Gardeners and orchard workers need to prune green branches that are out of arm's reach, without a ladder. They need a long-reach pruner, worked with both hands from the ground: it opens over a branch, and the two handles are brought together to cut it.

Branches lie at every angle, so the user must be able to turn the cut relative to the handles, and it must stay where it is set. Blades jam in wet wood, so the user must also be able to force the jaws open again. Knuckles must not meet when a branch gives way.

The tool works outdoors in rain, sap and grit, and hangs on an 8 mm peg between jobs. Jaw play must be adjustable, and the blade replaceable, with ordinary hand tools.

The maker is a garden-tool factory. It assembles by hand at benches with small presses, and no die or mould may need more than three slides.

| Need | Target or limit |
|---|---|
| Yearly volume | 20,000 |
| Largest branch | 35 mm, green, resisting the blade with up to 3 kN |
| Overall length, shut | 1.3 to 1.7 m |
| Mass | at most 1.7 kg |
| Force at each grip for the largest branch | at most 300 N |
| Overload at each grip without lasting damage | 450 N |
| Pull apart at each grip to free a jammed blade | 150 N |
| Distance between handle ends, wide open | at most 1 m |
| Clear space between the grips, fully shut, over the last 200 mm | at least 60 mm |
| Turn of the cut relative to the handles | at least 80° each way |

The designer's answer:

**1. What the branch asks of the hands**

A 35 mm branch seated in the jaws has its centre about 50 mm from the blade's bolt. At 3 kN that is 150 N m on the blade. I size the load path for the full 300 N at each grip, and check it at 450 N.

**2. Jaws at the end of a pole, handles at the bottom**

- *An ordinary lopper with very long handles.* Even at 1.3 m overall, the handle ends are 1.2 m from the jaw bolt. With jaws opening 57° they stand 2 × 1.2 × sin 28.5° = 1.15 m apart. That breaks the 1 m limit, and the cut cannot turn.
- *A cord to a sprung blade.* A cord cannot push a jammed blade open.
- *A rod inside a pole.* It pulls to cut and pushes to open. I choose this.

One handle continues the line of the pole. The other is on a lever.

**3. Leverage within a 1 m spread**

The lever's pivot is 49 mm above the pole's axis. Its arm hangs down across the axis and holds the rod in a cross pin 52.7 mm from the pivot. The hand works 600 mm from the pivot, so the ratio is 600/52.7 = 11.4 at mid-stroke. It rises to 13.3 shut and 14 wide open, as the arm leans.

At 300 N the rod carries 3.4 to 4.2 kN. The lever swings 67°, the rod moves 58 mm and the blade opens 57°. The handles stay 13.7° apart when shut, to spare the knuckles.

**4. A rod that must also push**

Pulling alone would allow a thin rod; opening does not. Over 647 mm, an 8 × 1.5 mm steel tube bows at π²EI/L² = 0.84 kN, or as little as 60 N at the grips. A solid 6 mm rod, nearly as heavy, would bow at 0.31 kN, only 22 N at the grips. A solid 8 mm rod would bow at 1.0 kN, but it weighs 0.10 kg more. I choose the tube.

Freeing a blade with 150 N puts up to 2.1 kN on the rod. Two acetal steadies therefore catch the bow against the pole. The longest free length is then 297 mm, which would bear 4.0 kN if straight.

The rod's last 41 mm, with the eye, are solid bar welded to the tube. The tube itself, pressed flat, would leave only 12 mm² beside the pin's hole, or 510 MPa at 450 N; the solid end leaves 31 mm², or 205 MPa. At the other end the thread leaves 16 mm² of tube. That is 385 MPa at 450 N, against a yield of about 900 MPa for the heat-treated steel. Fatigue in the thread's notch must still be worked out.

**5. Getting round the blade's arc**

The blade's tail pin swings 60.7 mm from the centre bolt and dips 9.7 mm below the pole's axis. A rod pinned straight to it would be about 9 mm off centre at the pole's mouth, where an 8 mm rod has only 7.3 mm of room. So the rod ends at an acetal guide that slides in the pole, and two 80 mm steel links take up the dip. A pin through guide, rod and links passes the pull directly, so the acetal carries only side load.

**6. Turning the cut**

The whole pole turns in a 44 mm deep socket. A screw in the pole runs in a slot round the socket's lower half, which keeps the pole in and stops it at 92° each way. An O-ring squeezed by 0.25 mm gives the friction. The rod turns with the head in the cross pin's greased M8 × 1 thread. A quarter turn moves it 0.25 mm, about 0.4 mm at the blade's tip.

**7. Pole and handles**

The pole is 25 × 1.2 mm 6061-T6 tube. The cut compresses it to 4.2 kN/90 mm² = 47 MPa.

The handles are 32 × 21 × 1.2 mm flat ovals, deep in the direction of bending. At the end of the 160 mm spigot, 300 N gives 108 N m/711 mm³ = 152 MPa. The pole's round tube would see 212 MPa there, and 318 MPa at 450 N, above its yield of about 275 MPa.

**8. A hard stop with a soft start**

When a branch gives, an 8 mm polyurethane pad on the lever meets the housing first. It gives about 3.3 mm over the last 3.1°, and then the lever's heel lands on the housing.

**9. Jaws that can be adjusted**

The blade is 5 mm O1 tool steel and the hook 7 mm 42CrMo4. The centre bolt screws into the hook, so turning it sets the blade's play, and a thin nut locks it. Half turns of the rod, made with the tail bolt out, move the blade's tip about 0.75 mm to set the overlap.

**Making 20,000 a year**

- Housing, lever and head holder: die-cast A380, then bored and reamed where parts fit. The housing uses all three permitted slides, for its underside, socket and spigot. Its spigot has side windows through which the die steadies the long core.
- Blade and hook: drop forged with 5° of draft, hardened, then ground on their sliding faces.
- Handles and pole plug: sawn extrusions. Pole: drawn tube, cut and drilled.
- Rod: drawn steel tube, friction-welded to a short bar that is pressed flat for the eye, then heat-treated and threaded at the other end. It is zinc-plated with its bore plugged, and oiled inside.
- Links: pierced and blanked strip, with webs wider than the strip is thick.
- Pivot, centre and tail bolts and the cross pin: cold headed and hardened.
- Caps, guide, steadies and bumper: injection moulded.
- Bought: PTFE-lined bushes, dowel, shims, O-ring, shoulder screws, other screws, nuts and washers.

**Order of assembly**

1. Press the bushes into the lever, button in the bumper and slide in the cross pin.
2. Put the lever into the housing from below. Press in the pivot bolt; fit washer and nut.
3. Lay in the O-ring. Bond plug and head holder to the pole, insert it and fit the pole screw.
4. Press the steadies onto the rod. Add guide, shims and links, and press in the guide pin.
5. With the lever half open, feed the rod down the pole and screw it into the cross pin.
6. Fit the holder's side screw. Join blade and hook, set their play, bolt the hook to the holder and fit the tail bolt.
7. Push on the handles, fit their screws and caps, and make a test cut.

**Check against the brief**

| Target | Verdict |
|---|---|
| 35 mm branch | Met; the open jaws take 40 mm |
| Length 1.3 to 1.7 m | Met, 1.50 m |
| Mass 1.7 kg | **Missed**, about 1.78 kg estimated |
| 300 N at the grips | Not shown: 220 N before friction, which may add 80 N at most; losses to be worked out, then tested in wood |
| 450 N overload | **Missed locally**, see below |
| 150 N to free the blade | Open: a straight rod would hold, 2.1 kN against 4.0 kN, but the bending of the bowed rod and of the pole screw, which takes the same force, must be calculated before release and both tested |
| Handle ends within 1 m | Met, 0.90 m |
| 60 mm between grips | Met, about 70 mm at the tightest place with the bumper squeezed |
| Turn of 80° each way | Met, 92°; holding friction to be tested |
| 8 mm peg | Met, the eye is 11 mm across |
| Hand tools for play and blade | Met: 14 and 16 mm spanners for the centre bolt and its nut, 7 mm spanner and screwdriver for the tail bolt |
| Three slides per die | Met: housing three, lever two, head holder one |
| 20,000 a year | Bench and press times still to be worked out |

**Trade-offs and open misses**

- The thick hook and sturdy castings cause the extra mass. A thinner rod would give up the push. The 0.08 kg above the limit, and whatever the strengthening below adds, must come off lightly loaded casting walls and, at 0.5 g per mm and some loss of reach, off pole and rod.
- No whole section should yield at 450 N, though the centre bolt, held by the hook at one end only, still needs its bending sum. But small areas do. My estimates are the lever's root fillet, on its compressed side, from about 220 N; the spigots' root fillets and the metal behind the cross pin's bushes from about 290 N; and the rims of the handle screw holes from about 380 N. The first two lie below the working load, so they need load tests before the dies are released. Before that, handles, spigots and root fillets must grow and the metal behind the bushes thicken, all sized for 450 N at some cost in mass. Larger fillets alone won't do: 450 N × 520 mm/1,610 mm³ = 145 MPa in the spigots' roots, close to A380's yield of about 160 MPa.
- The socket's 0.1 mm of clearance lets the head rock about 3 mm in all, or 5.5 mm with a pole at the bottom of its h10 tolerance.
- Nothing is sealed. Water drains through the housing's open underside, and the joints need grease. Service in rain, sap and grit is unproven: the bare steel shims must become stainless, and rust and wear be tested.

The model that follows has neither the strengthening, the stainless shims nor the last saving in mass yet. It can't be released until castings and handles bear 450 N, the mass is down to 1.7 kg, and the sums and tests left open above are done.

design.py (build123d, millimetres) builds the pieces and their assembly, and ends with product, the parts list, where each made piece names the folder of its shop programs. Its other words: bodies: what moves as one, the first standing still; joins: how the copies of a body hold; joints: a tree, each at 0 in the pose drawn; holds_by: the pair that keeps a setting, or hand, or load; lifted: off the floor for this move; stops: copies that meet at the end of a range; loops: pins that close a linkage; order: each copy with the way it comes from, and how far; show: about six seconds of the product at work; stands: false if it is held, hung or bolted down; bends: pressed aside as the other moves; yearly: how many are made in a year; spec: the ratings, loads, sizes and flows of such a product. Part 1 of 2:

FILE: design.py
"""Long-reach bypass lopper: two handles, a pole that turns in its socket, and a rod-driven head."""
import functools
import math

from build123d import *

# Places along the tool count from the lever's pivot, heights from the pole's axis. Outlines are corners (x, height, radius).
AXIS_Z = 191
UP = (Align.CENTER, Align.CENTER, Align.MIN)
DOWN = (Align.CENTER, Align.CENTER, Align.MAX)
M4, M5, M6, M8, M10, FINE_PITCH = 4, 5, 6, 8, 10, 1
DRAFT, POCKET_DRAFT, FORGE_DRAFT = 1.5, 4, 5
EDGE_R, ROOT_R, END_CHAMFER = 1.5, 1, 0.4

# Handles and caps
HANDLE_H = 32
HANDLE_W, HANDLE_WALL = 21, 1.2
RIB_COUNT, RIB_PITCH, RIB_R, RIB_H = 5, 3, 0.8, 0.3
FIXED_HANDLE_L, MOVING_HANDLE_L = 600, 553
HANDLE_SCREW_AT, SCREW_HOLE_D = 100, 5.5
SPIGOT_L, SPIGOT_PLAY, SPIGOT_CORE, CORE_DRAFT = 160, 0.6, (15.5, 10), 0.8  # reaches past the screw, to take bending off its hole
SPIGOT_WINDOW, SPIGOT_WINDOWS_AT = (20, 5), (55, 95, 135)  # through these the die's halves steady the long core
SPIGOT_ROOT_R, HANDLE_GAP = 1.4, 0.6  # the tube's end stands clear of the root's fillet
CRUSH_RIB_R, CRUSH_RIB_ANGLE = 2, 45  # four ribs take up the play, and give where the tube's bore runs small
SPIGOT_H, SPIGOT_W = (size - 2 * HANDLE_WALL - SPIGOT_PLAY for size in (HANDLE_H, HANDLE_W))
CAP_L, CAP_H, CAP_W, CAP_HEEL_R, CAP_R = 40, 36.5, 25.5, 14, 3.5
CAP_DEPTH, CAP_GRIP, CAP_HOLLOW = 31, 0.8, (26, 17, 6.5)

# Housing
PIVOT_Z, PIVOT_D = 49, 8
REAR_X, MOUTH_X = -80, 130
HOUSING_W = 29.2
CROWN = [(REAR_X, 16), (-39, 18.5, 37), (-4.5, 81.5, 19.5), (59, 16, 52), (MOUTH_X, 16)]
CHEEK_TOP = [(REAR_X, 5), (-35.5, 9, 42), (-3, 68, 11.5), (63, 0.3, 55), (MOUTH_X, 0.3)]
CHEEK_FOOT = [(REAR_X, -9), (-50, -14.5, 20), (6, 14.3, 100), (57, -11, 15), (72, -11, 15), (84, -0.3, 15), (MOUTH_X, -0.3)]
BELLY = [(REAR_X, -16), (-50, -16.5, 20), (6, 11.8, 100), (56, -13, 15), (80, -16, 60), (MOUTH_X, -16)]
PLAN = [(REAR_X, 12.5), (-60, HOUSING_W / 2, 100), (35, HOUSING_W / 2, 300), (75, 16, 300), (MOUTH_X, 16)]
FULLNESS = [(REAR_X, 0.62), (-45, 0.75), (40, 0.75), (80, 0.55), (MOUTH_X, 0.55)]  # 0.55 is round
FIN = [(-77, 13, 1), (-77, 17.2, 2), (-52, 29, 170), (-14, 61, 5), (9, 65.5, 5), (55, 40.5, 400), (127, 17, 2), (127, 13, 1)]
FIN_T = 4
EYE_AT, EYE_RADII, EYE_ANGLE = (65, 29), (12.8, 5.7), -24
PANEL_AT, PANEL, PANEL_DEPTH = (5, 18.5), (30, 16), 0.4
SLOT_X, SLOT_W = 106, 10.2
SOCKET_D, SOCKET_FLOOR_X, PASSAGE_D, LEAD_IN = 25.1, 86, 21, 0.5
RING_ID, RING_CORD, RING_X, GROOVE_D, GROOVE_W = 25, 1.5, 91, 27.5, 2  # O-ring 25 x 1.5, seated behind the slot
LEVER_ROOM = [(-59, -30, 0), (-58.3, -13, 2), (-53.4, -12.2, 2), (-46.9, 14, 3), (-37.5, 16.7, 10), (-2.6, 72, 14),
              (37, 30.2, 40), (70, 3, 20), (79.5, -10, 6), (80, -30, 0)]
LEVER_ROOM_W, ROOM_DRAFT = 21.6, 1.2
ROD_ROOM = [(34, -30, 0), (34, 28.5, 0), (63, 15.5, 40), (80, 11.5, 0), (81, -30, 0)]
ROD_ROOM_W, ROD_ROOM_R = 19.5, 5
REAR_ROOM, REAR_ROOM_TOP = [(-76.5, 1.2, 2.5), (-55.2, 1.2, 2.5), (-55.2, 10.6, 2.5), (-76.5, 7.6, 2.5)], 12.5  # in plan, each side of a rib
WALL_GROOVE, WALL_GROOVE_W = [(-53, -30, 0), (-51.8, 15, 2), (-36, 15, 2), (-35, -30, 0)], 3  # thins the root of the bumper's wall
HEEL_PAD_X, HEEL_PAD_Z, HEEL_PAD = -67, -16.7, (22, 6, 3)  # the lever's heel lands here, clear of the handle
FIXED_GRIP = Pos(REAR_X - HANDLE_GAP, 0, 0)

# Lever, along its own handle and about the pivot
SPLAY = 13.7
OPENING, OVERTRAVEL = 67, 3.1  # the bumper touches at 0 and gives until the lever's heel meets the housing
HEEL_X, HANDLE_Z = -94, -72
LEVER_W = 21
LEVER = [(HEEL_X, -89, 0), (-45, -89, 28), (15.5, 2.5, 11), (-1.5, 15.5, 11), (-32, -17.8, 15), (-47.5, -28, 11.5),
         (-62.4, -56.4, 10), (HEEL_X, -49, 2.5)]
POCKET, POCKET_WEB = [(-90.5, -83.5, 2.5), (-63, -83.5, 2.5), (-72, -61, 2.5), (-90.5, -56, 3)], 3
CHANNEL = [(30, -86, 0), (30, 25, 0), (-25, 22, 0), (-8.1, 3, 2), (-29, -21.3, 18), (-44, -31.2, 7),
           (-58.3, -58.5, 5), (-66.6, -62, 2), (-58, -83, 3)]
CHANNEL_W, CHANNEL_FLOOR_X, BELLY_R = 8, -66, 8
BARREL_X, BARREL_Z, BARREL_D, BARREL_L, BARREL_SINK_D, BARREL_SLOT = -27.5, 4, 14, 20, 9, (1.6, 1.5)
BUSH_WALL, BUSH_L, JOURNAL_PLAY = 1, 5, 0.05  # ISO 3547 wrapped bushes with a PTFE lining, on ground journals
BUMPER_AT, BACK_ANGLE, BACK_T = (-53.7, -39.8), 62.3, 4.6
BUMPER_L, BUMPER_W, BUMPER_T = 21, 19, 8  # polyurethane, 90 Shore A
BUMPER_STEMS, BUMPER_STEM_D, BUMPER_BARB = [(0, 0), (-7, 0)], 4, (5, 2.5)
MOVING_GRIP = Pos(HEEL_X - HANDLE_GAP, 0, HANDLE_Z) * Rot(180, 0, 0)
BARREL_AT = Vector(BARREL_X, BARREL_Z - PIVOT_Z).rotate(Axis.Z, -SPLAY)
BUMPER_SEAT = Pos(BUMPER_AT[0], 0, BUMPER_AT[1]) * Rot(0, -BACK_ANGLE, 0)
BOLT_PLAY = 0.12
PIVOT_HEAD_D, PIVOT_HEAD_H = 16, 3.5
PIVOT_DOME = [(PIVOT_HEAD_D / 2, 0.8), (PIVOT_HEAD_D / 4, PIVOT_HEAD_H - 0.6), (0, PIVOT_HEAD_H)]
PIVOT_SHANK_L, PIVOT_THREAD_L = HOUSING_W + 0.8, 11  # washer and nut seat on the square shoulder, clear of the cheek's paint, and cannot pinch the lever
PIVOT_SLOT = (1.2, 1.8)  # in the tip, to hold the bolt while its nut is turned
NECK_SEAT_W, NECK_SEAT_R, NECK_L, NECK_GRIP = 8.5, 0.8, 3.4, 0.05  # a square neck, pressed into the near cheek: the bolt stands still and only the bushes turn
NECK_W, NECK_R = NECK_SEAT_W + NECK_GRIP, NECK_SEAT_R + NECK_GRIP / 2

# Pole and what runs in it
POLE_D, POLE_X, POLE_L, SWIVEL = 25, SOCKET_FLOOR_X, 599, 92
POLE_WALL = 1.2  # precision-drawn tube, h10 outside
PLUG_D, PLUG_L, PLUG_BORE, PLUG_FLAT = 22.3, 2 * (SLOT_X - POLE_X), 19.8, 7.5  # the flat in the bore gives the pole screw its thread
ROD_D, ROD_L, ROD_THREAD_L, ROD_NOSE = 8, 661, 16, 7.5  # half turns in the barrel pin set the jaws' overlap
ROD_FLAT, ROD_FLAT_L, ROD_TAPER_L = (1.96 * ROD_D, 0.4 * ROD_D), 17, 1.2 * ROD_D
ROD_BORE_D, ROD_BORE_L = 5, 620  # a tube, welded to a solid end that keeps the eye strong
STEADY_D, STEADY_T, STEADY_HUB_D, STEADY_L, STEADY_BORE = 15.5, 3, 12, 8, 7.9  # as large as the rod's swing allows
STEADIES_AT = (350, 175)  # behind the guide; they meet the pole once the rod bows to push a stuck blade open
GUIDE_D, GUIDE_L, GUIDE_W, GUIDE_WINDOW, GUIDE_DRAFT = 22.1, 14, 16, (16.4, 10.8, 2), 0.5
PIN_D, PIN_L, PIN_LEAD, PIN_HOLE_D, PIN_SEAT_D, SHIM_T = 6, 20, 1.2, 6.1, 5.9, 1  # ISO 8734 dowel, pressed into the guide; the pole's wall keeps it in both seats
LINK_H, LINK_R = 11.5, 4.5
LINK_L, LINK_T, LINK_WAIST, LINK_EYE_L, LINK_PLAY = 80, 2.5, 9, 13, 0.2  # the waist clears the pole's mouth as the blade's tail dips
LINK_END = [(-LINK_L / 2 - LINK_H / 2, LINK_H / 2, LINK_R), (LINK_EYE_L - LINK_L / 2, LINK_H / 2, 10), (LINK_EYE_L + 8 - LINK_L / 2, LINK_WAIST / 2, 10)]
LINK_SIDE = LINK_END + [(-x, y, r) for x, y, r in LINK_END[::-1]]
LINK = [(-x, y, r) for x, y, r in LINK_SIDE] + [(x, -y, r) for x, y, r in LINK_SIDE]

# Head: the jaws' outlines lie about the centre bolt
CENTRE_X, CENTRE_Z, TAIL_REACH = 733, 51, 33
TAIL_X = CENTRE_X - TAIL_REACH
GUIDE_X = TAIL_X - LINK_L
ROD_SPAN, ROD_TILT = math.hypot(GUIDE_X - BARREL_X, BARREL_Z), math.degrees(math.atan2(BARREL_Z, GUIDE_X - BARREL_X))
BLADE_T, HOOK_T, JAW_PLAY = 5, 7, 0.01  # the centre bolt, screwed into the hook, sets the play, and its nut locks it
CUTTING_R, BEVEL_ARC = 46, 100
BLADE = [(-20.5, 20.5, 19.5), (-21, -20, 80), (-24.5, -45, 9), (-39, -45, 5.5), (-39, -57, 5.5), (-23.5, -57, 10), (4.5, -12, 7),
         (36, -51, CUTTING_R), (72, -31, 2.2), (68, -17.5, 10), (36, -3, 70), (10, 20.5, 19)]
BEVELS, EDGE_LAND = [(17.5, 0.4), (28, 0)], 0.05  # angle and height at the edge: the main bevel, the honed one
HOOK = [(-36, 21.5, 2.4), (-16, 11, 5), (-40, -15.5, 45), (-79, -15.5, 6), (-94, -21, 3), (-94, -34, 3), (-45, -34, 10), (-3, -14, 12),
        (39.5, -56, 57), (79.5, -33.5, 3), (81.5, -24, 1.7), (40, -42.5, 37), (19.5, -8, 22), (19.5, 21.5, 20.5)]
HOOK_EDGE_R = 1
BLADE_BORE, HOOK_RELIEF = 10.1, (10.5, 2.5)  # the relief takes the thread's run-out as the bolt follows wear
SHOULDER_D, SHOULDER_L, SHOULDER_NECK_L, SHOULDER_STEM_L = 6, 12, 2.4, 9.5  # ISO 7379 screws, whose shoulders carry the tang in shear
FLANGE_HOLE_D, TANG_HOLE_D = 6.02, 6.1
CENTRE_FLANGE, CENTRE_HEAD, CENTRE_HEAD_H = (20, 1.5), (14, 16.5, 5.5), 5  # flats for a 14 mm spanner
CENTRE_STEM_L, CENTRE_SHANK_L, CENTRE_THREAD_L = 19, BLADE_T, 12.5  # the thread ends 1.5 pitches short of the plain shank
TAIL_HEAD = (9.5, 2)
TAIL_SHANK_D, TAIL_SHANK_L = PIN_HOLE_D - BOLT_PLAY, BLADE_T + 2 * (LINK_T + LINK_PLAY) + 0.2
TAIL_THREAD_L, TIP_SLOT = 8, (0.8, 1.2)  # the slot holds the bolt while its nut is tightened
HOLDER_X, HOLDER_L, HOLDER_D = 638, 50, 32
FLANGE_TOP, FLANGE_CHAMFER, FLANGE_R = 35, (15, 6.5), 2
FLANGE_T, HOLDER_BORE, LIP_D = 6.5, 25.15, 23  # a slip fit, bonded
GUSSET_T, GUSSET_TOP = 2.5, 27
HEAD_SCREW_AT, HEAD_SCREW_PITCH, HEAD_SCREW_Z, SIDE_SCREW_AT = 9.5, 30, 22, 21
SIDE_BOSS_D, SIDE_BOSS_Y = 10, 18.4  # so high that the screw's tip ends within the pole's wall, clear of the guide pin
HOOK_Y = BLADE_T / 2 + JAW_PLAY
HEAD_SCREWS = [HEAD_SCREW_AT, HEAD_SCREW_AT + HEAD_SCREW_PITCH]
HOLDER_DEPTH = POLE_X + POLE_L - HOLDER_X
TANG_HOLES = [(HOLDER_X + x - CENTRE_X, HEAD_SCREW_Z - CENTRE_Z) for x in HEAD_SCREWS]
SPRING_WASHER_T, M4_WASHER_T, M6_WASHER_T = 1.2, 0.8, 1.6


def slope(degrees):
    return math.tan(math.radians(degrees))


def outline(corners):
    """A face inside a ring of rounded corners."""
    with BuildSketch() as face:
        with BuildLine():
            FilletPolyline([c[:2] for c in corners], radius=[c[2] for c in corners], close=True)
        make_face()
    return face.sketch


def slab(face, depth, angle, radius):
    """A face raised by depth (or sunk, if that is negative), with drafted sides and rounded far edges."""
    with BuildPart() as plate:
        extrude(face, amount=depth, dir=(0, 0, 1))
        draft(plate.faces().filter_by(Plane.XY, reverse=True), Plane.XY, math.copysign(angle, depth))
        if radius:
            fillet(plate.faces().sort_by(Axis.Z)[-1 if depth > 0 else 0].edges(), radius)
    return plate.part


def guide_line(corners):
    """The height of a line of rounded corners, as a function of x."""
    with BuildLine() as line:
        FilletPolyline([c[:2] for c in corners], radius=[c[2] if len(c) > 2 else 0 for c in corners[1:-1]])
    points = sorted(tuple(edge @ (k / 40)) for edge in line.edges() for k in range(41))
    return lambda x: next(a[1] + (b[1] - a[1]) * (x - a[0]) / (b[0] - a[0]) for a, b in zip(points, points[1:]) if b[0] > x - 1e-6 and b[0] > a[0] + 1e-6)


def section(x, crown, top, foot, belly, half, full):
    """A cross-section with flat cheeks between top and foot, and a rounded crown and belly."""
    def quarter(side, z, ridge):
        lean = math.copysign(full * half * slope(DRAFT), z - ridge)
        curve = Edge.make_bezier((x, 0, ridge), (x, side * half * full, ridge + lean), (x, side * half, z + (ridge - z) * full), (x, side * half, z))
        return curve.trim(0, 0.55), curve.trim(0.55, 1)
    return Wire([edge for side in (1, -1) for edge in (*quarter(side, top, crown), Edge.make_line((x, side * half, top), (x, side * half, foot)), *quarter(side, foot, belly))])


def end_draft(x):
    """What comes off a casting's rear end at x, so that it leaves the die."""
    with BuildPart() as wedge:
        with BuildSketch(), Locations((x, 0)):
            Polygon((-1, -20), (20 * slope(DRAFT), -20), (0.02, 0), (20 * slope(DRAFT), 20), (-1, 20), align=None)
        extrude(amount=30, both=True)
    return wedge.part


@functools.cache
def spigot():
    """The cast stub inside a handle, whose tube runs from x = 0 backward."""
    with BuildPart() as stub:
        with BuildSketch(Plane.YZ.offset(HANDLE_GAP)):
            SlotOverall(HANDLE_H - 0.1, HANDLE_W - 0.1, rotation=90)
        extrude(amount=2)
        with BuildSketch(Plane.YZ.offset(HANDLE_GAP)):
            SlotOverall(SPIGOT_H, SPIGOT_W, rotation=90)
        extrude(amount=-SPIGOT_L - HANDLE_GAP)
        fillet(stub.faces().filter_by(Axis.X).sort_by(Axis.X)[1].inner_wires()[0].edges(), SPIGOT_ROOT_R)
        chamfer(stub.faces().sort_by(Axis.X)[0].edges(), 0.8)
        add(end_draft(-SPIGOT_L), mode=Mode.SUBTRACT)
        with BuildSketch(Plane.XZ), Locations([(-x, 0) for x in SPIGOT_WINDOWS_AT]):
            SlotOverall(*SPIGOT_WINDOW)
        extrude(amount=HANDLE_W / 2, both=True, taper=-POCKET_DRAFT, mode=Mode.SUBTRACT)
        rib = Vector(HANDLE_W / 2 - HANDLE_WALL - CRUSH_RIB_R, 0).rotate(Axis.Z, CRUSH_RIB_ANGLE) + (0, (HANDLE_H - HANDLE_W) / 2)
        with Locations(Plane.YZ.offset(-SPIGOT_L / 2)), GridLocations(2 * rib.X, 2 * rib.Y, 2, 2):
            add(crush_rib())
    return stub.part


def crush_rib():
    with BuildPart() as rib:
        Cylinder(CRUSH_RIB_R, SPIGOT_L - 3)
        chamfer(rib.edges().filter_by(GeomType.CIRCLE), 1)
    return rib.part


def spigot_core():
    """The spigot's tapered inside, drawn on past its open end."""
    with BuildPart() as core:
        with BuildSketch(Plane.YZ):
            SlotOverall(*SPIGOT_CORE, rotation=90)
        extrude(amount=-SPIGOT_L - 25, taper=-CORE_DRAFT)
        fillet(core.faces().sort_by(Axis.X)[-1].edges(), 3)
    return core.part


def spigot_hollow():
    """The core and the handle screw's hole."""
    with BuildPart() as hollow:
        add(spigot_core())
        with Locations((-HANDLE_SCREW_AT, 0, 0)):
            Cylinder(M5 / 2, HANDLE_H / 2, align=DOWN)
    return hollow.part


@functools.cache
def housing_body():
    """The housing's outside: shell, fin, spigot, heel pad, the slot for the pole screw and the side panel."""
    lines = [guide_line(corners) for corners in (CROWN, CHEEK_TOP, CHEEK_FOOT, BELLY, PLAN, FULLNESS)]
    shell = Solid.make_loft([section(x, *(line(x) for line in lines)) for x in range(REAR_X, MOUTH_X + 1, 5)])
    with BuildPart() as fin:
        with BuildSketch(Plane.XZ):
            add(outline(FIN))
            with Locations(EYE_AT):
                Ellipse(*EYE_RADII, rotation=EYE_ANGLE, mode=Mode.SUBTRACT)
        extrude(amount=FIN_T / 2, both=True)
    with BuildPart() as body:
        add([shell, fin.part])
        fillet(new_edges(shell, fin.part, combined=body.part), EDGE_R)
        add(end_draft(REAR_X), mode=Mode.SUBTRACT)
        add(FIXED_GRIP * spigot())
        with Locations((HEEL_PAD_X, 0, HEEL_PAD_Z)):
            Box(*HEEL_PAD, align=UP)
        with BuildSketch(Plane.XZ), Locations((SLOT_X, -POLE_D / 2)):
            SlotCenterToCenter(POLE_D, SLOT_W, rotation=90)
        extrude(amount=HOUSING_W, both=True, taper=-DRAFT, mode=Mode.SUBTRACT)
        with BuildSketch(Plane.XZ.offset(HOUSING_W / 2 - PANEL_DEPTH)), Locations(PANEL_AT):
            RectangleRounded(*PANEL, 1)
        extrude(amount=1, mode=Mode.SUBTRACT)
    return body.part


def room(corners, width, top, draft, radius):
    """A room that opens downward: an outline between two drafted walls, width apart at the height top."""
    low = corners[0][1]
    with BuildPart() as core:
        with BuildSketch(Plane.XZ):
            add(outline(corners))
        extrude(amount=width, both=True)
        with BuildSketch(Plane.YZ):
            half = [(width / 2 + (top - z) * slope(draft), z) for z in (low - 1, top + 20)]
            Polygon(*half, *[(-y, z) for y, z in half[::-1]], align=None)
        extrude(amount=200, both=True, mode=Mode.INTERSECT)
        fillet([edge for edge in core.edges() if edge.center().Z > low + 0.1 and abs(edge.center().Y) > 1], radius)
    return core.part


@functools.cache
def housing_rooms():
    """The rooms for lever and rod, and two pockets behind the bumper's wall, all open underneath."""
    with BuildPart() as rooms:
        add(room(LEVER_ROOM, LEVER_ROOM_W, PIVOT_Z + 10, ROOM_DRAFT, EDGE_R))
        add(room(ROD_ROOM, ROD_ROOM_W, 10, 2, ROD_ROOM_R))
        add(room(WALL_GROOVE, WALL_GROOVE_W, 15, ROOM_DRAFT, ROOT_R))
        pocket = Pos(0, 0, LEVER_ROOM[0][1]) * slab(outline(REAR_ROOM), REAR_ROOM_TOP - LEVER_ROOM[0][1], ROOM_DRAFT, EDGE_R)
        add([pocket, pocket.mirror(Plane.XZ)])
    return rooms.part


def passage():
    """The rod's way through the socket's floor."""
    with BuildPart() as way:
        with Locations(Plane.YZ.offset(SOCKET_FLOOR_X + 1)):
            Cone(PASSAGE_D / 2 - 10 * slope(POCKET_DRAFT), PASSAGE_D / 2, 10, align=DOWN)
    return way.part


def lead_in(bore):
    """The chamfer in the mouth of a socket that runs up from z = 0."""
    with BuildPart() as cone:
        Cone(bore / 2 + LEAD_IN, bore / 2 - LEAD_IN, 2 * LEAD_IN, align=UP)
    return cone.part


def make_housing():
    with BuildPart() as housing:
        add(housing_body())
        add([housing_rooms(), passage(), FIXED_GRIP * spigot_hollow()], mode=Mode.SUBTRACT)
        with Locations(Plane.YZ.offset(SOCKET_FLOOR_X)):
            Cylinder(SOCKET_D / 2, MOUTH_X, align=UP, mode=Mode.SUBTRACT)
        with Locations(Plane.YZ.offset(RING_X)):
            Cylinder(GROOVE_D / 2, GROOVE_W, mode=Mode.SUBTRACT)
        add(Plane.ZY.offset(-MOUTH_X) * lead_in(SOCKET_D), mode=Mode.SUBTRACT)
        with Locations(Plane.XZ), Locations((0, PIVOT_Z)):
            Cylinder(PIVOT_D / 2, 2 * HOUSING_W, mode=Mode.SUBTRACT)
        with BuildSketch(Plane.XZ), Locations((0, PIVOT_Z)):
            RectangleRounded(NECK_SEAT_W, NECK_SEAT_W, NECK_SEAT_R)
        extrude(amount=HOUSING_W, mode=Mode.SUBTRACT)
    return housing.part


@functools.cache
def lever_body():
    """The lever's outside: the elbow, rounded underneath like its handle, with side pockets and spigot."""
    with BuildPart() as body:
        add(Plane.XZ * slab(outline(LEVER), LEVER_W / 2, DRAFT, EDGE_R))
        add(Plane.XZ.offset(LEVER_W / 2) * slab(outline(POCKET), (POCKET_WEB - LEVER_W) / 2, POCKET_DRAFT, EDGE_R), mode=Mode.SUBTRACT)
        mirror(about=Plane.XZ)
        with BuildSketch(Plane.YZ), Locations((0, HANDLE_Z - HANDLE_H / 2)):
            RectangleRounded(LEVER_W + 1, 120, BELLY_R, align=(Align.CENTER, Align.MIN))
        extrude(amount=120, both=True, mode=Mode.INTERSECT)
        add(MOVING_GRIP * spigot())
    return body.part

@functools.cache
def lever_channel():
    """The channel between the lever's cheeks, open to the front."""
    with BuildPart() as channel:
        with BuildSketch(Plane.XZ):
            add(outline(CHANNEL))
        extrude(amount=LEVER_W, both=True)
        with BuildSketch():
            half = [(x, CHANNEL_W / 2 + (x - CHANNEL_FLOOR_X) * slope(ROOM_DRAFT)) for x in (40, -70)]
            Polygon(*half, *[(x, -y) for x, y in half[::-1]], align=None)
        extrude(amount=100, both=True, mode=Mode.INTERSECT)
        fillet([edge for edge in channel.edges() if abs(edge.center().Y) > 1 and edge.center().X < CHANNEL[0][0] - 1], ROOT_R)
    return channel.part


def make_lever():
    with BuildPart() as lever:
        add(lever_body())
        add([lever_channel(), MOVING_GRIP * spigot_hollow()], mode=Mode.SUBTRACT)
        with Locations(Plane.XZ):
            Cylinder(PIVOT_D / 2 + BUSH_WALL, 2 * LEVER_W, mode=Mode.SUBTRACT)
            with Locations(BARREL_AT):
                Cylinder(BARREL_D / 2 + BUSH_WALL, 2 * LEVER_W, mode=Mode.SUBTRACT)
        with Locations(BUMPER_SEAT), Locations(BUMPER_STEMS):
            Cylinder(BUMPER_STEM_D / 2, 3 * BACK_T, mode=Mode.SUBTRACT)
    return lever.part

def handle_section():
    with BuildSketch() as profile:
        SlotOverall(HANDLE_H, HANDLE_W, rotation=90)
        with GridLocations(HANDLE_W + 2 * (RIB_H - RIB_R), RIB_PITCH, 2, RIB_COUNT):
            Circle(RIB_R)
        SlotOverall(HANDLE_H - 2 * HANDLE_WALL, HANDLE_W - 2 * HANDLE_WALL, rotation=90, mode=Mode.SUBTRACT)
    return profile.sketch


def handle(length):
    """From x = 0 backward, with the screw's hole underneath."""
    with BuildPart() as tube:
        with BuildSketch(Plane.YZ):
            add(handle_section())
        extrude(amount=-length)
        with Locations((-HANDLE_SCREW_AT, 0, 0)):
            Cylinder(SCREW_HOLE_D / 2, HANDLE_H, align=DOWN, mode=Mode.SUBTRACT)
    return tube.part


def make_fixed_handle():
    return handle(FIXED_HANDLE_L)


def make_moving_handle():
    return handle(MOVING_HANDLE_L)


@functools.cache
def cap_body():
    """The cap's outside, from its closed end at x = 0 to its mouth."""
    rows = []
    for k in range(21):
        x = CAP_L * (k / 20) ** 2
        heel, edge = (r - math.sqrt(r * r - max(r - x - 0.1, 0) ** 2) + (CAP_L - x) * slope(0.7) for r in (CAP_HEEL_R, CAP_R))
        crown, belly, half = CAP_H / 2 - heel, edge - CAP_H / 2, CAP_W / 2 - edge
        rows.append(section(x, crown, crown - half, belly + half, belly, half, 0.56))
    return Solid.make_loft(rows)


@functools.cache
def cap_hollow():
    with BuildPart() as hollow:
        with BuildSketch(Plane.YZ.offset(CAP_L - CAP_DEPTH)):
            SlotOverall(HANDLE_H - CAP_GRIP, HANDLE_W + 2 * RIB_H - CAP_GRIP, rotation=90)
        extrude(amount=CAP_DEPTH + 1)
        with BuildSketch(Plane.YZ.offset(CAP_L - CAP_DEPTH)), Locations((0, -2)):
            SlotOverall(*CAP_HOLLOW[:2], rotation=90)
        extrude(amount=-CAP_HOLLOW[2], taper=8)
    return hollow.part


def make_cap():
    with BuildPart() as cap:
        add(cap_body())
        add(cap_hollow(), mode=Mode.SUBTRACT)
    return cap.part


def make_bumper():
    """A broad pad on two barbed stems that button into the lever's back."""
    neck, barb, tip = BUMPER_STEM_D / 2, BUMPER_BARB[0] / 2, -BACK_T - BUMPER_BARB[1]
    with BuildPart() as stem:
        with BuildSketch(Plane.XZ):
            Polygon((0, 1), (0, tip), (neck - 0.5, tip), (barb, -BACK_T - 0.7), (barb, -BACK_T - 0.1), (neck, -BACK_T - 0.1), (neck, 1), align=None)
        revolve()
    with BuildPart() as bumper:
        with BuildSketch() as side:
            RectangleRounded(BUMPER_L, BUMPER_T, EDGE_R, align=(Align.CENTER, Align.MIN))
        add(Plane.XZ * slab(side.sketch, BUMPER_W / 2, 0.5, ROOT_R))
        mirror(about=Plane.XZ)
        with Locations(BUMPER_STEMS):
            add(stem.part)
    return bumper.part


def make_pole():
    with BuildPart() as pole:
        with BuildSketch(Plane.YZ):
            Circle(POLE_D / 2)
            Circle(POLE_D / 2 - POLE_WALL, mode=Mode.SUBTRACT)
        extrude(amount=POLE_L)
        chamfer(pole.edges().filter_by(GeomType.CIRCLE).group_by(SortBy.RADIUS)[-1], LEAD_IN)
        with Locations((SLOT_X - POLE_X, 0, 0)):
            Cylinder(SCREW_HOLE_D / 2, POLE_D, align=DOWN, mode=Mode.SUBTRACT)
        with Locations(Plane.XZ), Locations((HOLDER_X + SIDE_SCREW_AT - POLE_X, 0)):
            Cylinder(SCREW_HOLE_D / 2, POLE_D, align=UP, mode=Mode.SUBTRACT)
    return pole.part


def plug_section():
    with BuildSketch() as bore:
        Circle(PLUG_BORE / 2)
        split(bisect_by=Plane.YZ.offset(PLUG_FLAT), keep=Keep.BOTTOM)
        fillet(bore.vertices().group_by(Axis.X)[-1], 2)
    with BuildSketch() as profile:
        Circle(PLUG_D / 2)
        add(bore.sketch, mode=Mode.SUBTRACT)
    return profile.sketch


def make_pole_plug():
    with BuildPart() as plug:
        extrude(plug_section(), amount=PLUG_L / 2, both=True)
        with Locations(Plane.YZ):
            Cylinder(M5 / 2, POLE_D, align=UP, mode=Mode.SUBTRACT)
    return plug.part


def make_barrel_pin():
    """The slot in its end turns the countersunk thread to meet the rod."""
    r = (BARREL_D - JOURNAL_PLAY) / 2
    with BuildPart() as pin:
        Cylinder(r, BARREL_L)
        chamfer(pin.edges().filter_by(GeomType.CIRCLE), END_CHAMFER)
        Cylinder(M8 / 2, 2 * BARREL_D, rotation=(0, 90, 0), mode=Mode.SUBTRACT)
        with Locations(Plane.YZ.offset(r)):
            Cone(0, BARREL_SINK_D / 2, BARREL_SINK_D / 2, align=DOWN, mode=Mode.SUBTRACT)
        with Locations((0, 0, BARREL_L / 2)):
            Box(BARREL_D, *BARREL_SLOT, align=DOWN, mode=Mode.SUBTRACT)
    return pin.part


def make_rod():
    """Threaded at z = 0, and flattened into an eye at the other end."""
    flat_from = ROD_L - ROD_FLAT_L
    with BuildPart() as rod:
        Cylinder(ROD_D / 2, flat_from - ROD_TAPER_L, align=UP)
        chamfer(rod.edges().sort_by(Axis.Z)[0], LEAD_IN)
        with Locations((0, 0, flat_from)):
            Box(*ROD_FLAT, ROD_FLAT_L, align=UP)
        with BuildSketch(Plane.XY.offset(flat_from - ROD_TAPER_L)):
            Circle(ROD_D / 2)
        with BuildSketch(Plane.XY.offset(flat_from)):
            Rectangle(*ROD_FLAT)
        loft()
        with Locations(Plane.XZ), Locations((0, ROD_L - ROD_NOSE)):
            Cylinder(PIN_HOLE_D / 2, ROD_D, mode=Mode.SUBTRACT)
        Cylinder(ROD_BORE_D / 2, ROD_BORE_L, align=UP, mode=Mode.SUBTRACT)
    return rod.part


def make_rod_steady():
    """A flanged sleeve, pressed onto the rod."""
    with BuildPart() as steady:
        for diameter, length in ((STEADY_D, STEADY_T), (STEADY_HUB_D, STEADY_L)):
            with BuildSketch():
                Circle(diameter / 2)
            extrude(amount=length, taper=DRAFT)
        fillet(steady.edges().filter_by_position(Axis.Z, STEADY_T, STEADY_T).sort_by(SortBy.RADIUS)[0], ROOT_R)
        Cylinder(STEADY_BORE / 2, STEADY_L, align=UP, mode=Mode.SUBTRACT)
    return steady.part


def guide_body():
    with BuildPart() as body:
        with BuildSketch():
            Circle(GUIDE_D / 2)
            Rectangle(GUIDE_D + 1, GUIDE_W, mode=Mode.INTERSECT)
        extrude(amount=GUIDE_L / 2, both=True, taper=GUIDE_DRAFT)
        with BuildSketch():
            RectangleRounded(*GUIDE_WINDOW)
        extrude(amount=GUIDE_L / 2, both=True, taper=-1, mode=Mode.SUBTRACT)
    return body.part


def make_guide():
    with BuildPart() as guide:
        add(guide_body())
        Cylinder(PIN_SEAT_D / 2, GUIDE_D, rotation=(90, 0, 0), mode=Mode.SUBTRACT)
    return guide.part


def make_link():
    with BuildPart() as link:
        with BuildSketch():
            add(outline(LINK))
            with GridLocations(LINK_L, 0, 2, 1):
                Circle(PIN_HOLE_D / 2, mode=Mode.SUBTRACT)
        extrude(amount=LINK_T)
    return link.part


@functools.cache
def holder_body():
    """The holder's outside, from its rear end at x = 0: sleeve, flange, two gussets and the side screw's boss."""
    front = HOOK_Y - FLANGE_T
    with BuildPart() as body:
        with BuildSketch(Plane.YZ) as profile:
            Circle(HOLDER_D / 2)
            with Locations((front, 0)):
                Rectangle(FLANGE_T, FLANGE_TOP + 1, align=Align.MIN)
            roots = profile.vertices().filter_by_position(Axis.Y, 10, 20).sort_by(Axis.X)
            fillet(roots[0], FLANGE_R)
            fillet(profile.vertices().filter_by_position(Axis.Y, 10, 20).sort_by(Axis.X)[-1], 0.8)
        extrude(amount=HOLDER_L)
        for x, way in ((0, 1), (HOLDER_L, -1)):
            for y, z in ((front + 1, GUSSET_TOP + 2), (-HOLDER_D / 2 + 1.5, 6)):
                with BuildSketch(Plane.XZ.offset(-y)):
                    thick = GUSSET_T + (HOLDER_D / 2 + y) * slope(POCKET_DRAFT)
                    with Locations((x + way * thick / 2, 0)):
                        Rectangle(thick, z, align=(Align.CENTER, Align.MIN))
            loft()
        with BuildSketch(Plane.XZ.offset(SIDE_BOSS_Y)), Locations((SIDE_SCREW_AT, 0)):
            Circle(SIDE_BOSS_D / 2)
        extrude(amount=-4, taper=-10)
        fillet(body.edges(Select.NEW), ROOT_R)
        with BuildSketch(Plane.XZ):
            add(outline([(0, -HOLDER_D, 0), (HOLDER_L, -HOLDER_D, 0), (HOLDER_L, FLANGE_TOP, 2), (FLANGE_CHAMFER[0], FLANGE_TOP, 4), (0, FLANGE_TOP - FLANGE_CHAMFER[1], 2)]))
        extrude(amount=HOLDER_D, both=True, taper=DRAFT, mode=Mode.INTERSECT)
    return body.part


def make_head_holder():
    with BuildPart() as holder:
        add(holder_body())
        with Locations(Plane.YZ):
            Cylinder(HOLDER_BORE / 2, HOLDER_DEPTH, align=UP, mode=Mode.SUBTRACT)
            Cylinder(LIP_D / 2, HOLDER_L, align=UP, mode=Mode.SUBTRACT)
            add(lead_in(HOLDER_BORE), mode=Mode.SUBTRACT)
        with Locations(Plane.XZ):
            with Locations([(x, HEAD_SCREW_Z) for x in HEAD_SCREWS]):
                Cylinder(FLANGE_HOLE_D / 2, 2 * FLANGE_T, mode=Mode.SUBTRACT)
            with Locations((SIDE_SCREW_AT, 0)):
                Cylinder(M5 / 2, HOLDER_D, align=UP, mode=Mode.SUBTRACT)
    return holder.part


def cutting_arc():
    """The cutting edge's centre, and the direction from there to its heel."""
    arc = outline(BLADE).edges().filter_by(lambda e: e.geom_type == GeomType.CIRCLE and abs(e.radius - CUTTING_R) < 0.01)[0]
    return arc.arc_center, (Vector(arc.vertices().sort_by(Axis.X)[0]) - arc.arc_center).normalized().rotate(Axis.Z, 1)


def bevel(angle, height):
    """What lies above a bevel, from the heel on past the tip."""
    centre, heel = cutting_arc()
    with BuildPart() as wedge:
        with BuildSketch(Plane(centre, x_dir=heel, z_dir=heel.cross(Vector(0, 0, 1)))):
            top = BLADE_T + 1
            Polygon((CUTTING_R + 2, height - 2 * slope(angle)), (CUTTING_R + 2, top), (CUTTING_R - (top - height) / slope(angle), top), align=None)
        revolve(axis=Axis(centre, (0, 0, 1)), revolution_arc=BEVEL_ARC)
    return wedge.part


def make_blade():
    with BuildPart() as blade:
        add(slab(outline(BLADE), BLADE_T, FORGE_DRAFT, EDGE_R))
        for angle, height in BEVELS:
            add(bevel(angle, height + EDGE_LAND), mode=Mode.SUBTRACT)
        Cylinder(BLADE_BORE / 2, 2 * BLADE_T, mode=Mode.SUBTRACT)
        with Locations((-TAIL_REACH, -CENTRE_Z)):
            Cylinder(PIN_HOLE_D / 2, 2 * BLADE_T, mode=Mode.SUBTRACT)
    return blade.part


def make_hook():
    with BuildPart() as hook:
        add(slab(outline(HOOK), -HOOK_T, FORGE_DRAFT, HOOK_EDGE_R))
        Cylinder(M10 / 2, 2 * HOOK_T, mode=Mode.SUBTRACT)
        Cylinder(HOOK_RELIEF[0] / 2, HOOK_RELIEF[1], align=DOWN, mode=Mode.SUBTRACT)
        with Locations(TANG_HOLES):
            Cylinder(TANG_HOLE_D / 2, 2 * HOOK_T, mode=Mode.SUBTRACT)
    return hook.part


def stem(shank_d, shank_l, thread_d, thread_l):
    """A shoulder bolt below its head."""
    with BuildPart() as bolt:
        Cylinder(shank_d / 2, shank_l, align=DOWN)
        Cylinder(thread_d / 2, shank_l + thread_l, align=DOWN)
    return bolt.part


def make_pivot_bolt():
    with BuildPart() as bolt:
        with BuildSketch(Plane.XZ):
            with BuildLine():
                Polyline(PIVOT_DOME[-1], (0, 0), (PIVOT_HEAD_D / 2, 0), PIVOT_DOME[0])
                ThreePointArc(*PIVOT_DOME)
            make_face()
        revolve()
        add(stem(PIVOT_D - JOURNAL_PLAY, PIVOT_SHANK_L, M6, PIVOT_THREAD_L))
        with BuildSketch():
            RectangleRounded(NECK_W, NECK_W, NECK_R)
        extrude(amount=-NECK_L)
        with Locations((0, 0, -PIVOT_SHANK_L - PIVOT_THREAD_L)):
            Box(M6 + 1, *PIVOT_SLOT, align=UP, mode=Mode.SUBTRACT)
    return bolt.part


def make_centre_bolt():
    with BuildPart() as bolt:
        with BuildSketch():
            RectangleRounded(*CENTRE_HEAD)
        extrude(amount=CENTRE_HEAD_H)
        Cylinder(CENTRE_FLANGE[0] / 2, CENTRE_FLANGE[1], align=UP)
        Cylinder(M10 / 2, CENTRE_STEM_L, align=DOWN)
    return bolt.part


def make_tail_bolt():
    with BuildPart() as bolt:
        Cylinder(TAIL_HEAD[0] / 2, TAIL_HEAD[1], align=UP)
        chamfer(bolt.edges().sort_by(Axis.Z)[-1], END_CHAMFER)
        add(stem(TAIL_SHANK_D, TAIL_SHANK_L, M4, TAIL_THREAD_L))
        with Locations((0, 0, -TAIL_SHANK_L - TAIL_THREAD_L)):
            Box(M4 + 1, *TIP_SLOT, align=UP, mode=Mode.SUBTRACT)
    return bolt.part


# Standard parts
def make_pan_screw(length):
    with BuildPart() as screw:
        Cylinder(4.75, 3.7, align=UP)
        fillet(screw.edges().sort_by(Axis.Z)[-1], 2.1)
        Cylinder(M5 / 2, length, align=DOWN)
        with BuildSketch(Plane.XY.offset(3.7)):
            Rectangle(4.8, 1)
            Rectangle(1, 4.8)
        extrude(amount=-2.2, mode=Mode.SUBTRACT)
    return screw.part


def make_head_screw():
    """A shoulder screw, with the shoulder's end at z = 0."""
    with BuildPart() as screw:
        with Locations((0, 0, SHOULDER_L)):
            Cylinder(5, 4.5, align=UP)
            Cylinder(0.47 * SHOULDER_D, SHOULDER_L, align=DOWN)
        chamfer(screw.edges().group_by(Axis.Z)[-1], END_CHAMFER)
        Cylinder(SHOULDER_D / 2, SHOULDER_L - 2, align=UP)
        chamfer(screw.edges().group_by(Axis.Z)[0], 0.03 * SHOULDER_D)
        Cylinder(3.86 / 2, SHOULDER_NECK_L, align=DOWN)
        with Locations((0, 0, -SHOULDER_STEM_L)):
            Cylinder(M5 / 2, SHOULDER_STEM_L - SHOULDER_NECK_L, align=UP)
        chamfer(screw.edges().group_by(Axis.Z)[0], 0.48)
        with BuildSketch(Plane.XY.offset(SHOULDER_L + 4.5)):
            RegularPolygon(1.5, 6, major_radius=False)
        extrude(amount=-2.4, mode=Mode.SUBTRACT)
    return screw.part


def make_nut(d, flats, height, total):
    """A hexagon nut; a locknut's collar rises to total."""
    with BuildPart() as nut:
        with BuildSketch():
            RegularPolygon(flats / 2, 6, major_radius=False)
        extrude(amount=height)
        if total > height:
            Cylinder(0.47 * flats, total, align=UP)
            fillet(nut.edges().sort_by(Axis.Z)[-1], 0.1 * flats)
        Cylinder(d / 2, total, align=UP, mode=Mode.SUBTRACT)
    return nut.part


def make_washer(bore, outside, thickness, split=0):
    with BuildPart() as washer:
        Cylinder(outside / 2, thickness, align=UP)
        Cylinder(bore / 2, thickness, align=UP, mode=Mode.SUBTRACT)
        if split:
            with Locations(Location((outside / 2, 0, thickness / 2), (30, 0, 0))):
                Box(outside / 2, split, 4 * thickness, mode=Mode.SUBTRACT)
    return washer.part


def make_bush(bore):
    with BuildPart() as bush:
        Cylinder(bore / 2 + BUSH_WALL, BUSH_L, align=UP)
        Cylinder(bore / 2, BUSH_L, align=UP, mode=Mode.SUBTRACT)
        chamfer(bush.edges().filter_by(GeomType.CIRCLE), 0.3)
    return bush.part


def make_guide_pin():
    with BuildPart() as pin:
        with Locations((0, 0, PIN_LEAD)):
            Cylinder(PIN_D / 2, PIN_L - PIN_LEAD, align=UP)
        fillet(pin.edges().sort_by(Axis.Z)[-1], 0.08 * PIN_D)
        Cone(PIN_D / 2 - PIN_LEAD * slope(15), PIN_D / 2, PIN_LEAD, align=UP)
    return pin.part


def make_o_ring():
    with BuildPart() as ring:
        Torus((RING_ID + RING_CORD) / 2, RING_CORD / 2)
    return ring.part


def at(x, y=0, z=0):
    return [x, y, AXIS_Z + z]


if __name__ == "__main__":
    near, far, along, over = Rot(90, 0, 0), Rot(-90, 0, 0), Rot(0, 90, 0), Rot(180, 0, 0)
    lever, rod = Pos(at(0, 0, PIVOT_Z)) * Rot(0, -SPLAY, 0), Pos(at(GUIDE_X)) * Rot(0, ROD_TILT, 0)
    fixed_grip, moving_grip = Pos(at(0)) * FIXED_GRIP, lever * MOVING_GRIP
    cap, screw, spring_washer, link = make_cap(), make_pan_screw(8), make_washer(5.1, 9.2, SPRING_WASHER_T, 0.3), make_link()
    steady, head_screw, head_nut = make_rod_steady(), make_head_screw(), make_nut(M5, 8, 4.7, 6.2)
    pivot_bush, barrel_bush, shim = make_bush(PIVOT_D), make_bush(BARREL_D), make_washer(PIN_D, 12, SHIM_T)
    flange_y, link_y, tang_y, shoulder_y = HOOK_Y - FLANGE_T, BLADE_T / 2 + LINK_PLAY, HOOK_Y + HOOK_T, PIVOT_SHANK_L - HOUSING_W / 2
    cheeks = [side * Pos(0, 0, LEVER_W / 2 - BUSH_L) for side in (near, far)]
    assembly = Compound(children=[
        Pos(at(0)) * make_housing(),  # Housing-1
        lever * BUMPER_SEAT * make_bumper(),  # Bumper-1
        lever * make_lever(),  # Lever-1
        *[lever * cheek * pivot_bush for cheek in cheeks],  # Pivot bush
        *[Pos(at(BARREL_X, 0, BARREL_Z)) * cheek * barrel_bush for cheek in cheeks],  # Barrel bush
        Pos(at(0, -HOUSING_W / 2, PIVOT_Z)) * near * make_pivot_bolt(),  # Pivot bolt-1
        Pos(at(0, shoulder_y, PIVOT_Z)) * far * make_washer(6.4, 12, M6_WASHER_T),  # Pivot washer-1
        Pos(at(0, shoulder_y + M6_WASHER_T, PIVOT_Z)) * far * make_nut(M6, 10, 5.2, 7),  # Pivot locknut-1
        fixed_grip * make_fixed_handle(),  # Fixed handle-1
        moving_grip * make_moving_handle(),  # Moving handle-1

        *[grip * Pos(-HANDLE_SCREW_AT, 0, -HANDLE_H / 2 - SPRING_WASHER_T) * over * screw for grip in (fixed_grip, moving_grip)],  # Screw
        *[grip * Pos(CAP_DEPTH - CAP_L - length, 0, 0) * cap for grip, length in ((fixed_grip, FIXED_HANDLE_L), (moving_grip, MOVING_HANDLE_L))],  # Cap
        Pos(at(POLE_X)) * make_pole(),  # Pole-1
        Pos(at(SLOT_X)) * along * make_pole_plug(),  # Pole plug-1
        Pos(at(RING_X)) * along * make_o_ring(),  # O-ring-1
        Pos(at(SLOT_X, 0, -POLE_D / 2)) * over * spring_washer,  # Spring washer-1
        Pos(at(SLOT_X, 0, -POLE_D / 2 - SPRING_WASHER_T)) * over * make_pan_screw(6),  # Pole screw-1
        rod * Pos(-ROD_SPAN, 0, 0) * near * make_barrel_pin(),  # Barrel pin-1
        rod * Pos(ROD_NOSE - ROD_L, 0, 0) * along * make_rod(),  # Rod-1
        *[rod * Pos(-x, 0, 0) * along * steady for x in STEADIES_AT],  # Rod steady
        *[Pos(at(GUIDE_X)) * side * Pos(0, 0, (ROD_FLAT[1] / 2 + link_y - SHIM_T) / 2) * shim for side in (near, far)],  # Shim
        Pos(at(GUIDE_X)) * along * make_guide(),  # Guide-1
        Pos(at(GUIDE_X, PIN_L / 2)) * near * make_guide_pin(),  # Guide pin-1
        *[Pos(at(GUIDE_X + LINK_L / 2, y)) * near * link for y in (-link_y, link_y + LINK_T)],  # Link
        Pos(at(TAIL_X, -TAIL_SHANK_L / 2)) * near * make_tail_bolt(),  # Tail bolt-1
        Pos(at(TAIL_X, TAIL_SHANK_L / 2)) * far * make_washer(4.3, 9, M4_WASHER_T),  # Tail washer-1
        Pos(at(TAIL_X, TAIL_SHANK_L / 2 + M4_WASHER_T)) * far * make_nut(M4, 7, 3.2, 5),  # Tail locknut-1
        Pos(at(HOLDER_X)) * make_head_holder(),  # Head holder-1

        Pos(at(HOLDER_X + SIDE_SCREW_AT, -SIDE_BOSS_Y)) * near * spring_washer,  # Spring washer-2
        Pos(at(HOLDER_X + SIDE_SCREW_AT, -SIDE_BOSS_Y - SPRING_WASHER_T)) * near * screw,  # Screw-3
        *[Pos(at(HOLDER_X + x, flange_y + SHOULDER_L, HEAD_SCREW_Z)) * near * head_screw for x in HEAD_SCREWS],  # Head screw
        *[Pos(at(HOLDER_X + x, tang_y, HEAD_SCREW_Z)) * far * spring_washer for x in HEAD_SCREWS],  # Spring washer
        *[Pos(at(HOLDER_X + x, tang_y + SPRING_WASHER_T, HEAD_SCREW_Z)) * far * head_nut for x in HEAD_SCREWS],  # Head locknut
        Pos(at(CENTRE_X, HOOK_Y, CENTRE_Z)) * near * make_hook(),  # Hook-1
        Pos(at(CENTRE_X, BLADE_T / 2, CENTRE_Z)) * near * make_blade(),  # Blade-1
        Pos(at(CENTRE_X, -HOOK_Y, CENTRE_Z)) * near * make_centre_bolt(),  # Centre bolt-1
        Pos(at(CENTRE_X, tang_y, CENTRE_Z)) * far * make_nut(M10, 16, 5, 5),  # Centre locknut-1
        *[grip * Pos(-HANDLE_SCREW_AT, 0, -HANDLE_H / 2) * over * spring_washer for grip in (fixed_grip, moving_grip)],  # Spring washer
    ])


def thread(male, d, pitch, start, end):
    return {"male": male, "d": d, "pitch": pitch, "from": start, "to": end}


RED, JAW_GREY, ACROSS, ALONG = "#d8102e paint", "#3e4a4e paint", [0, -1, 0], [1, 0, 0]
ALONG_ROD = [1, 0, -slope(ROD_TILT)]
BUSH = {"material": "mild steel strip with sintered bronze and PTFE lining", "finish": "tin-plated steel"}
FROM_NEAR, FROM_FAR, FROM_FRONT, FROM_REAR, FROM_BELOW = [0, -1, 0], [0, 1, 0], [1, 0, 0], [-1, 0, 0], [0, 0, -1]
product = {
    "name": "Long-reach bypass lopper",
    "yearly": 20000,
    "pieces": {
        "Housing": {"folder": "housing", "material": "aluminium A380", "finish": RED},
        "Lever": {"folder": "lever", "material": "aluminium A380", "finish": RED},
        "Fixed handle": {"folder": "fixed_handle", "material": "aluminium 6061-T6", "finish": "aluminium"},
        "Moving handle": {"folder": "moving_handle", "material": "aluminium 6061-T6", "finish": "aluminium"},
        "Cap": {"folder": "cap", "material": "TPE", "finish": "#d01430 plastic"},
        "Bumper": {"folder": "bumper", "material": "TPU", "finish": "black rubber"},
        "Pole": {"folder": "pole", "material": "aluminium 6061-T6", "finish": "aluminium"},
        "Pole plug": {"folder": "pole_plug", "material": "aluminium 6061-T6", "finish": "aluminium"},
        "Barrel pin": {"folder": "barrel_pin", "material": "bolt steel 23MnB4", "finish": "zinc steel",
                       "threads": [thread(False, M8, FINE_PITCH, [-BARREL_D / 2, 0, 0], [BARREL_D / 2, 0, 0])]},
        "Rod": {"folder": "rod", "material": "alloy steel 42CrMo4", "finish": "zinc steel", "threads": [thread(True, M8, FINE_PITCH, [0, 0, 0], [0, 0, ROD_THREAD_L])]},
        "Rod steady": {"folder": "rod_steady", "material": "acetal (POM)", "finish": "white plastic"},
        "Guide": {"folder": "guide", "material": "acetal (POM)", "finish": "white plastic"},
        "Link": {"folder": "link", "material": "steel C45", "finish": "zinc steel"},
        "Head holder": {"folder": "head_holder", "material": "aluminium A380", "finish": "polished aluminium"},
        "Blade": {"folder": "blade", "material": "tool steel O1", "finish": JAW_GREY},
        "Hook": {"folder": "hook", "material": "alloy steel 42CrMo4", "finish": JAW_GREY,
                 "threads": [thread(False, M10, FINE_PITCH, [0, 0, -HOOK_RELIEF[1]], [0, 0, -HOOK_T])]},
        "Pivot bolt": {"folder": "pivot_bolt", "material": "bolt steel 23MnB4", "finish": "zinc steel"},
        "Centre bolt": {"folder": "centre_bolt", "material": "bolt steel 23MnB4", "finish": JAW_GREY,
                        "threads": [thread(True, M10, FINE_PITCH, [0, 0, -CENTRE_STEM_L], [0, 0, CENTRE_THREAD_L - CENTRE_STEM_L])]},
        "Tail bolt": {"folder": "tail_bolt", "material": "bolt steel 23MnB4", "finish": JAW_GREY},
        "Screw": {"bought": "ISO7045 M5x8", "finish": "stainless"},
        "Pole screw": {"bought": "ISO7045 M5x6", "finish": "stainless"},
        "Head screw": {"bought": "shoulder screw 6 x 12, M5, ISO 7379, 12.9", "material": "alloy steel 12.9", "finish": "zinc steel", "grams": 6.4,
                       "threads": [thread(True, M5, 0.8, [0, 0, -SHOULDER_NECK_L], [0, 0, -SHOULDER_STEM_L])]},
        "Head locknut": {"bought": "ISO7040 M5"},
        "Pivot locknut": {"bought": "ISO7040 M6"},
        "Centre locknut": {"bought": "ISO4035 M10x1"},
        "Tail locknut": {"bought": "ISO10511 M4"},
        "Pivot washer": {"bought": "ISO7089 M6"},
        "Tail washer": {"bought": "ISO7089 M4"},
        "Spring washer": {"bought": "spring lock washer M5, DIN 127 B, 5.1 x 9.2 x 1.2", "material": "zinc steel", "finish": "zinc steel", "grams": 0.4},
        "Guide pin": {"bought": "hardened dowel pin 6 m6 x 20, stainless C1, ISO 8734", "material": "hardened stainless steel, 50 HRC", "finish": "stainless", "grams": 4.4},
        "Shim": {"bought": "shim ring 6 x 12 x 1, steel, DIN 988", "material": "steel strip, cold rolled", "finish": "steel", "grams": 0.7},
        "Pivot bush": {"bought": "wrapped composite bush 8 x 10 x 5", **BUSH, "grams": 1},
        "Barrel bush": {"bought": "wrapped composite bush 14 x 16 x 5", **BUSH, "grams": 1.7},
        "O-ring": {"bought": "ORING 25x1.5"},
    },
    "bodies": {
        "frame": ["Housing-1"],
        "lever": ["Lever-1", "Bumper-1", "Moving handle-1", "Screw-2", "Spring washer-6", "Cap-2", "Pivot bush-1", "Pivot bush-2", "Barrel bush-1", "Barrel bush-2"],
        "pole": ["Pole-1", "Pole plug-1", "Pole screw-1", "Head holder-1", "Screw-3", "Hook-1", "Centre bolt-1", "Centre locknut-1",
                 "Head screw-1", "Head screw-2", "Head locknut-1", "Head locknut-2", *[f"Spring washer-{k}" for k in (1, 2, 3, 4)]],
        "barrel": ["Barrel pin-1"],
        "rod": ["Rod-1", "Rod steady-1", "Rod steady-2"],
        "guide": ["Guide-1", "Guide pin-1", "Shim-1", "Shim-2"],
        "links": ["Link-1", "Link-2", "Tail bolt-1", "Tail washer-1", "Tail locknut-1"],
        "blade": ["Blade-1"],
    },
    "joins": [["Cap-1", "Fixed handle-1", "press"], ["Cap-2", "Moving handle-1", "press"], ["Bumper-1", "Lever-1", "snap"],
              ["Rod steady-1", "Rod-1", "press"], ["Rod steady-2", "Rod-1", "press"], ["Guide pin-1", "Guide-1", "press"],
              ["Pivot bolt-1", "Housing-1", "press"], *[[f"{bush}-{k}", "Lever-1", "press"] for bush in ("Pivot bush", "Barrel bush") for k in (1, 2)],
              ["Pole plug-1", "Pole-1", "glue"], ["Head holder-1", "Pole-1", "glue"]],  # the side screw sets the holder's place while it cures
    "joints": [
        {"name": "open", "type": "hinge", "on": "frame", "moves": "lever", "at": at(0, 0, PIVOT_Z), "axis": ACROSS, "range": [-OVERTRAVEL, OPENING], "holds_by": "hand", "lifted": True},
        {"name": "swivel", "type": "hinge", "on": "frame", "moves": "pole", "at": at(SLOT_X), "axis": ALONG, "range": [-SWIVEL, SWIVEL], "holds_by": ["O-ring-1", "Pole-1"]},
        {"name": "barrel", "type": "hinge", "on": "lever", "moves": "barrel", "at": at(BARREL_X, 0, BARREL_Z), "axis": ACROSS},
        {"name": "rod", "type": "screw", "on": "barrel", "moves": "rod", "at": at(BARREL_X, 0, BARREL_Z), "axis": ALONG_ROD, "pitch": FINE_PITCH},
        {"name": "guide", "type": "slide", "on": "pole", "moves": "guide", "at": at(GUIDE_X), "axis": ALONG},  # round; only the links keep it from turning
        {"name": "links", "type": "hinge", "on": "guide", "moves": "links", "at": at(GUIDE_X), "axis": ACROSS},
        {"name": "blade", "type": "hinge", "on": "pole", "moves": "blade", "at": at(CENTRE_X, 0, CENTRE_Z), "axis": ACROSS},
    ],
    "loops": [*[{"between": ["rod", "guide"], "at": at(GUIDE_X, y), "axis": ACROSS} for y in (-PIN_L / 2, PIN_L / 2)],  # the two ends of the guide pin
              {"between": ["links", "blade"], "at": at(TAIL_X), "axis": ACROSS}],
    "stops": [*[{"joint": "open", "at": end, "between": ["Lever-1", "Housing-1"]} for end in (-OVERTRAVEL, OPENING)],
              *[{"joint": "swivel", "at": end, "between": ["Pole screw-1", "Housing-1"]} for end in (-SWIVEL, SWIVEL)]],
    "bends": [["Bumper-1", "Housing-1"]],
    "order": [
        {"put": ["Housing-1"]},
        {"group": "lever", "steps": [
            {"put": ["Lever-1"]},
            {"put": ["Pivot bush-1", "Barrel bush-1"], "from": FROM_NEAR, "travel": 10},
            {"put": ["Pivot bush-2", "Barrel bush-2"], "from": FROM_FAR, "travel": 10},
            {"put": ["Bumper-1"], "from": [-slope(BACK_ANGLE + SPLAY), 0, 1], "travel": 10},
            {"put": ["Barrel pin-1"], "from": FROM_FAR, "travel": 25}]},
        {"put": ["@lever"], "from": FROM_BELOW, "travel": 90},
        {"put": ["Pivot bolt-1"], "from": FROM_NEAR, "travel": 50},
        {"put": ["Pivot washer-1"], "from": FROM_FAR, "travel": 15},
        {"put": ["Pivot locknut-1"], "from": FROM_FAR, "travel": 15},
        {"put": ["O-ring-1"], "from": FROM_FRONT, "travel": 45},
        {"group": "pole", "steps": [
            {"put": ["Pole-1"]},
            {"put": ["Pole plug-1"], "from": FROM_REAR, "travel": 45},
            {"put": ["Head holder-1"], "from": FROM_FRONT, "travel": 55}]},
        {"put": ["@pole"], "from": FROM_FRONT, "travel": 50},
        {"put": ["Spring washer-1"], "from": FROM_BELOW, "travel": 10},
        {"put": ["Pole screw-1"], "from": FROM_BELOW, "travel": 15},
        {"group": "drive", "steps": [
            {"put": ["Rod-1"]},
            {"put": ["Rod steady-2"], "from": [-v for v in ALONG_ROD], "travel": 500},
            {"put": ["Rod steady-1"], "from": [-v for v in ALONG_ROD], "travel": 325},
            {"put": ["Guide-1"], "from": FROM_FRONT, "travel": 20},
            {"put": ["Shim-1", "Shim-2"], "from": FROM_FRONT, "travel": 20},
            {"put": ["Link-1", "Link-2"], "from": FROM_FRONT, "travel": 20},
            {"put": ["Guide pin-1"], "from": FROM_NEAR, "travel": 25}]},
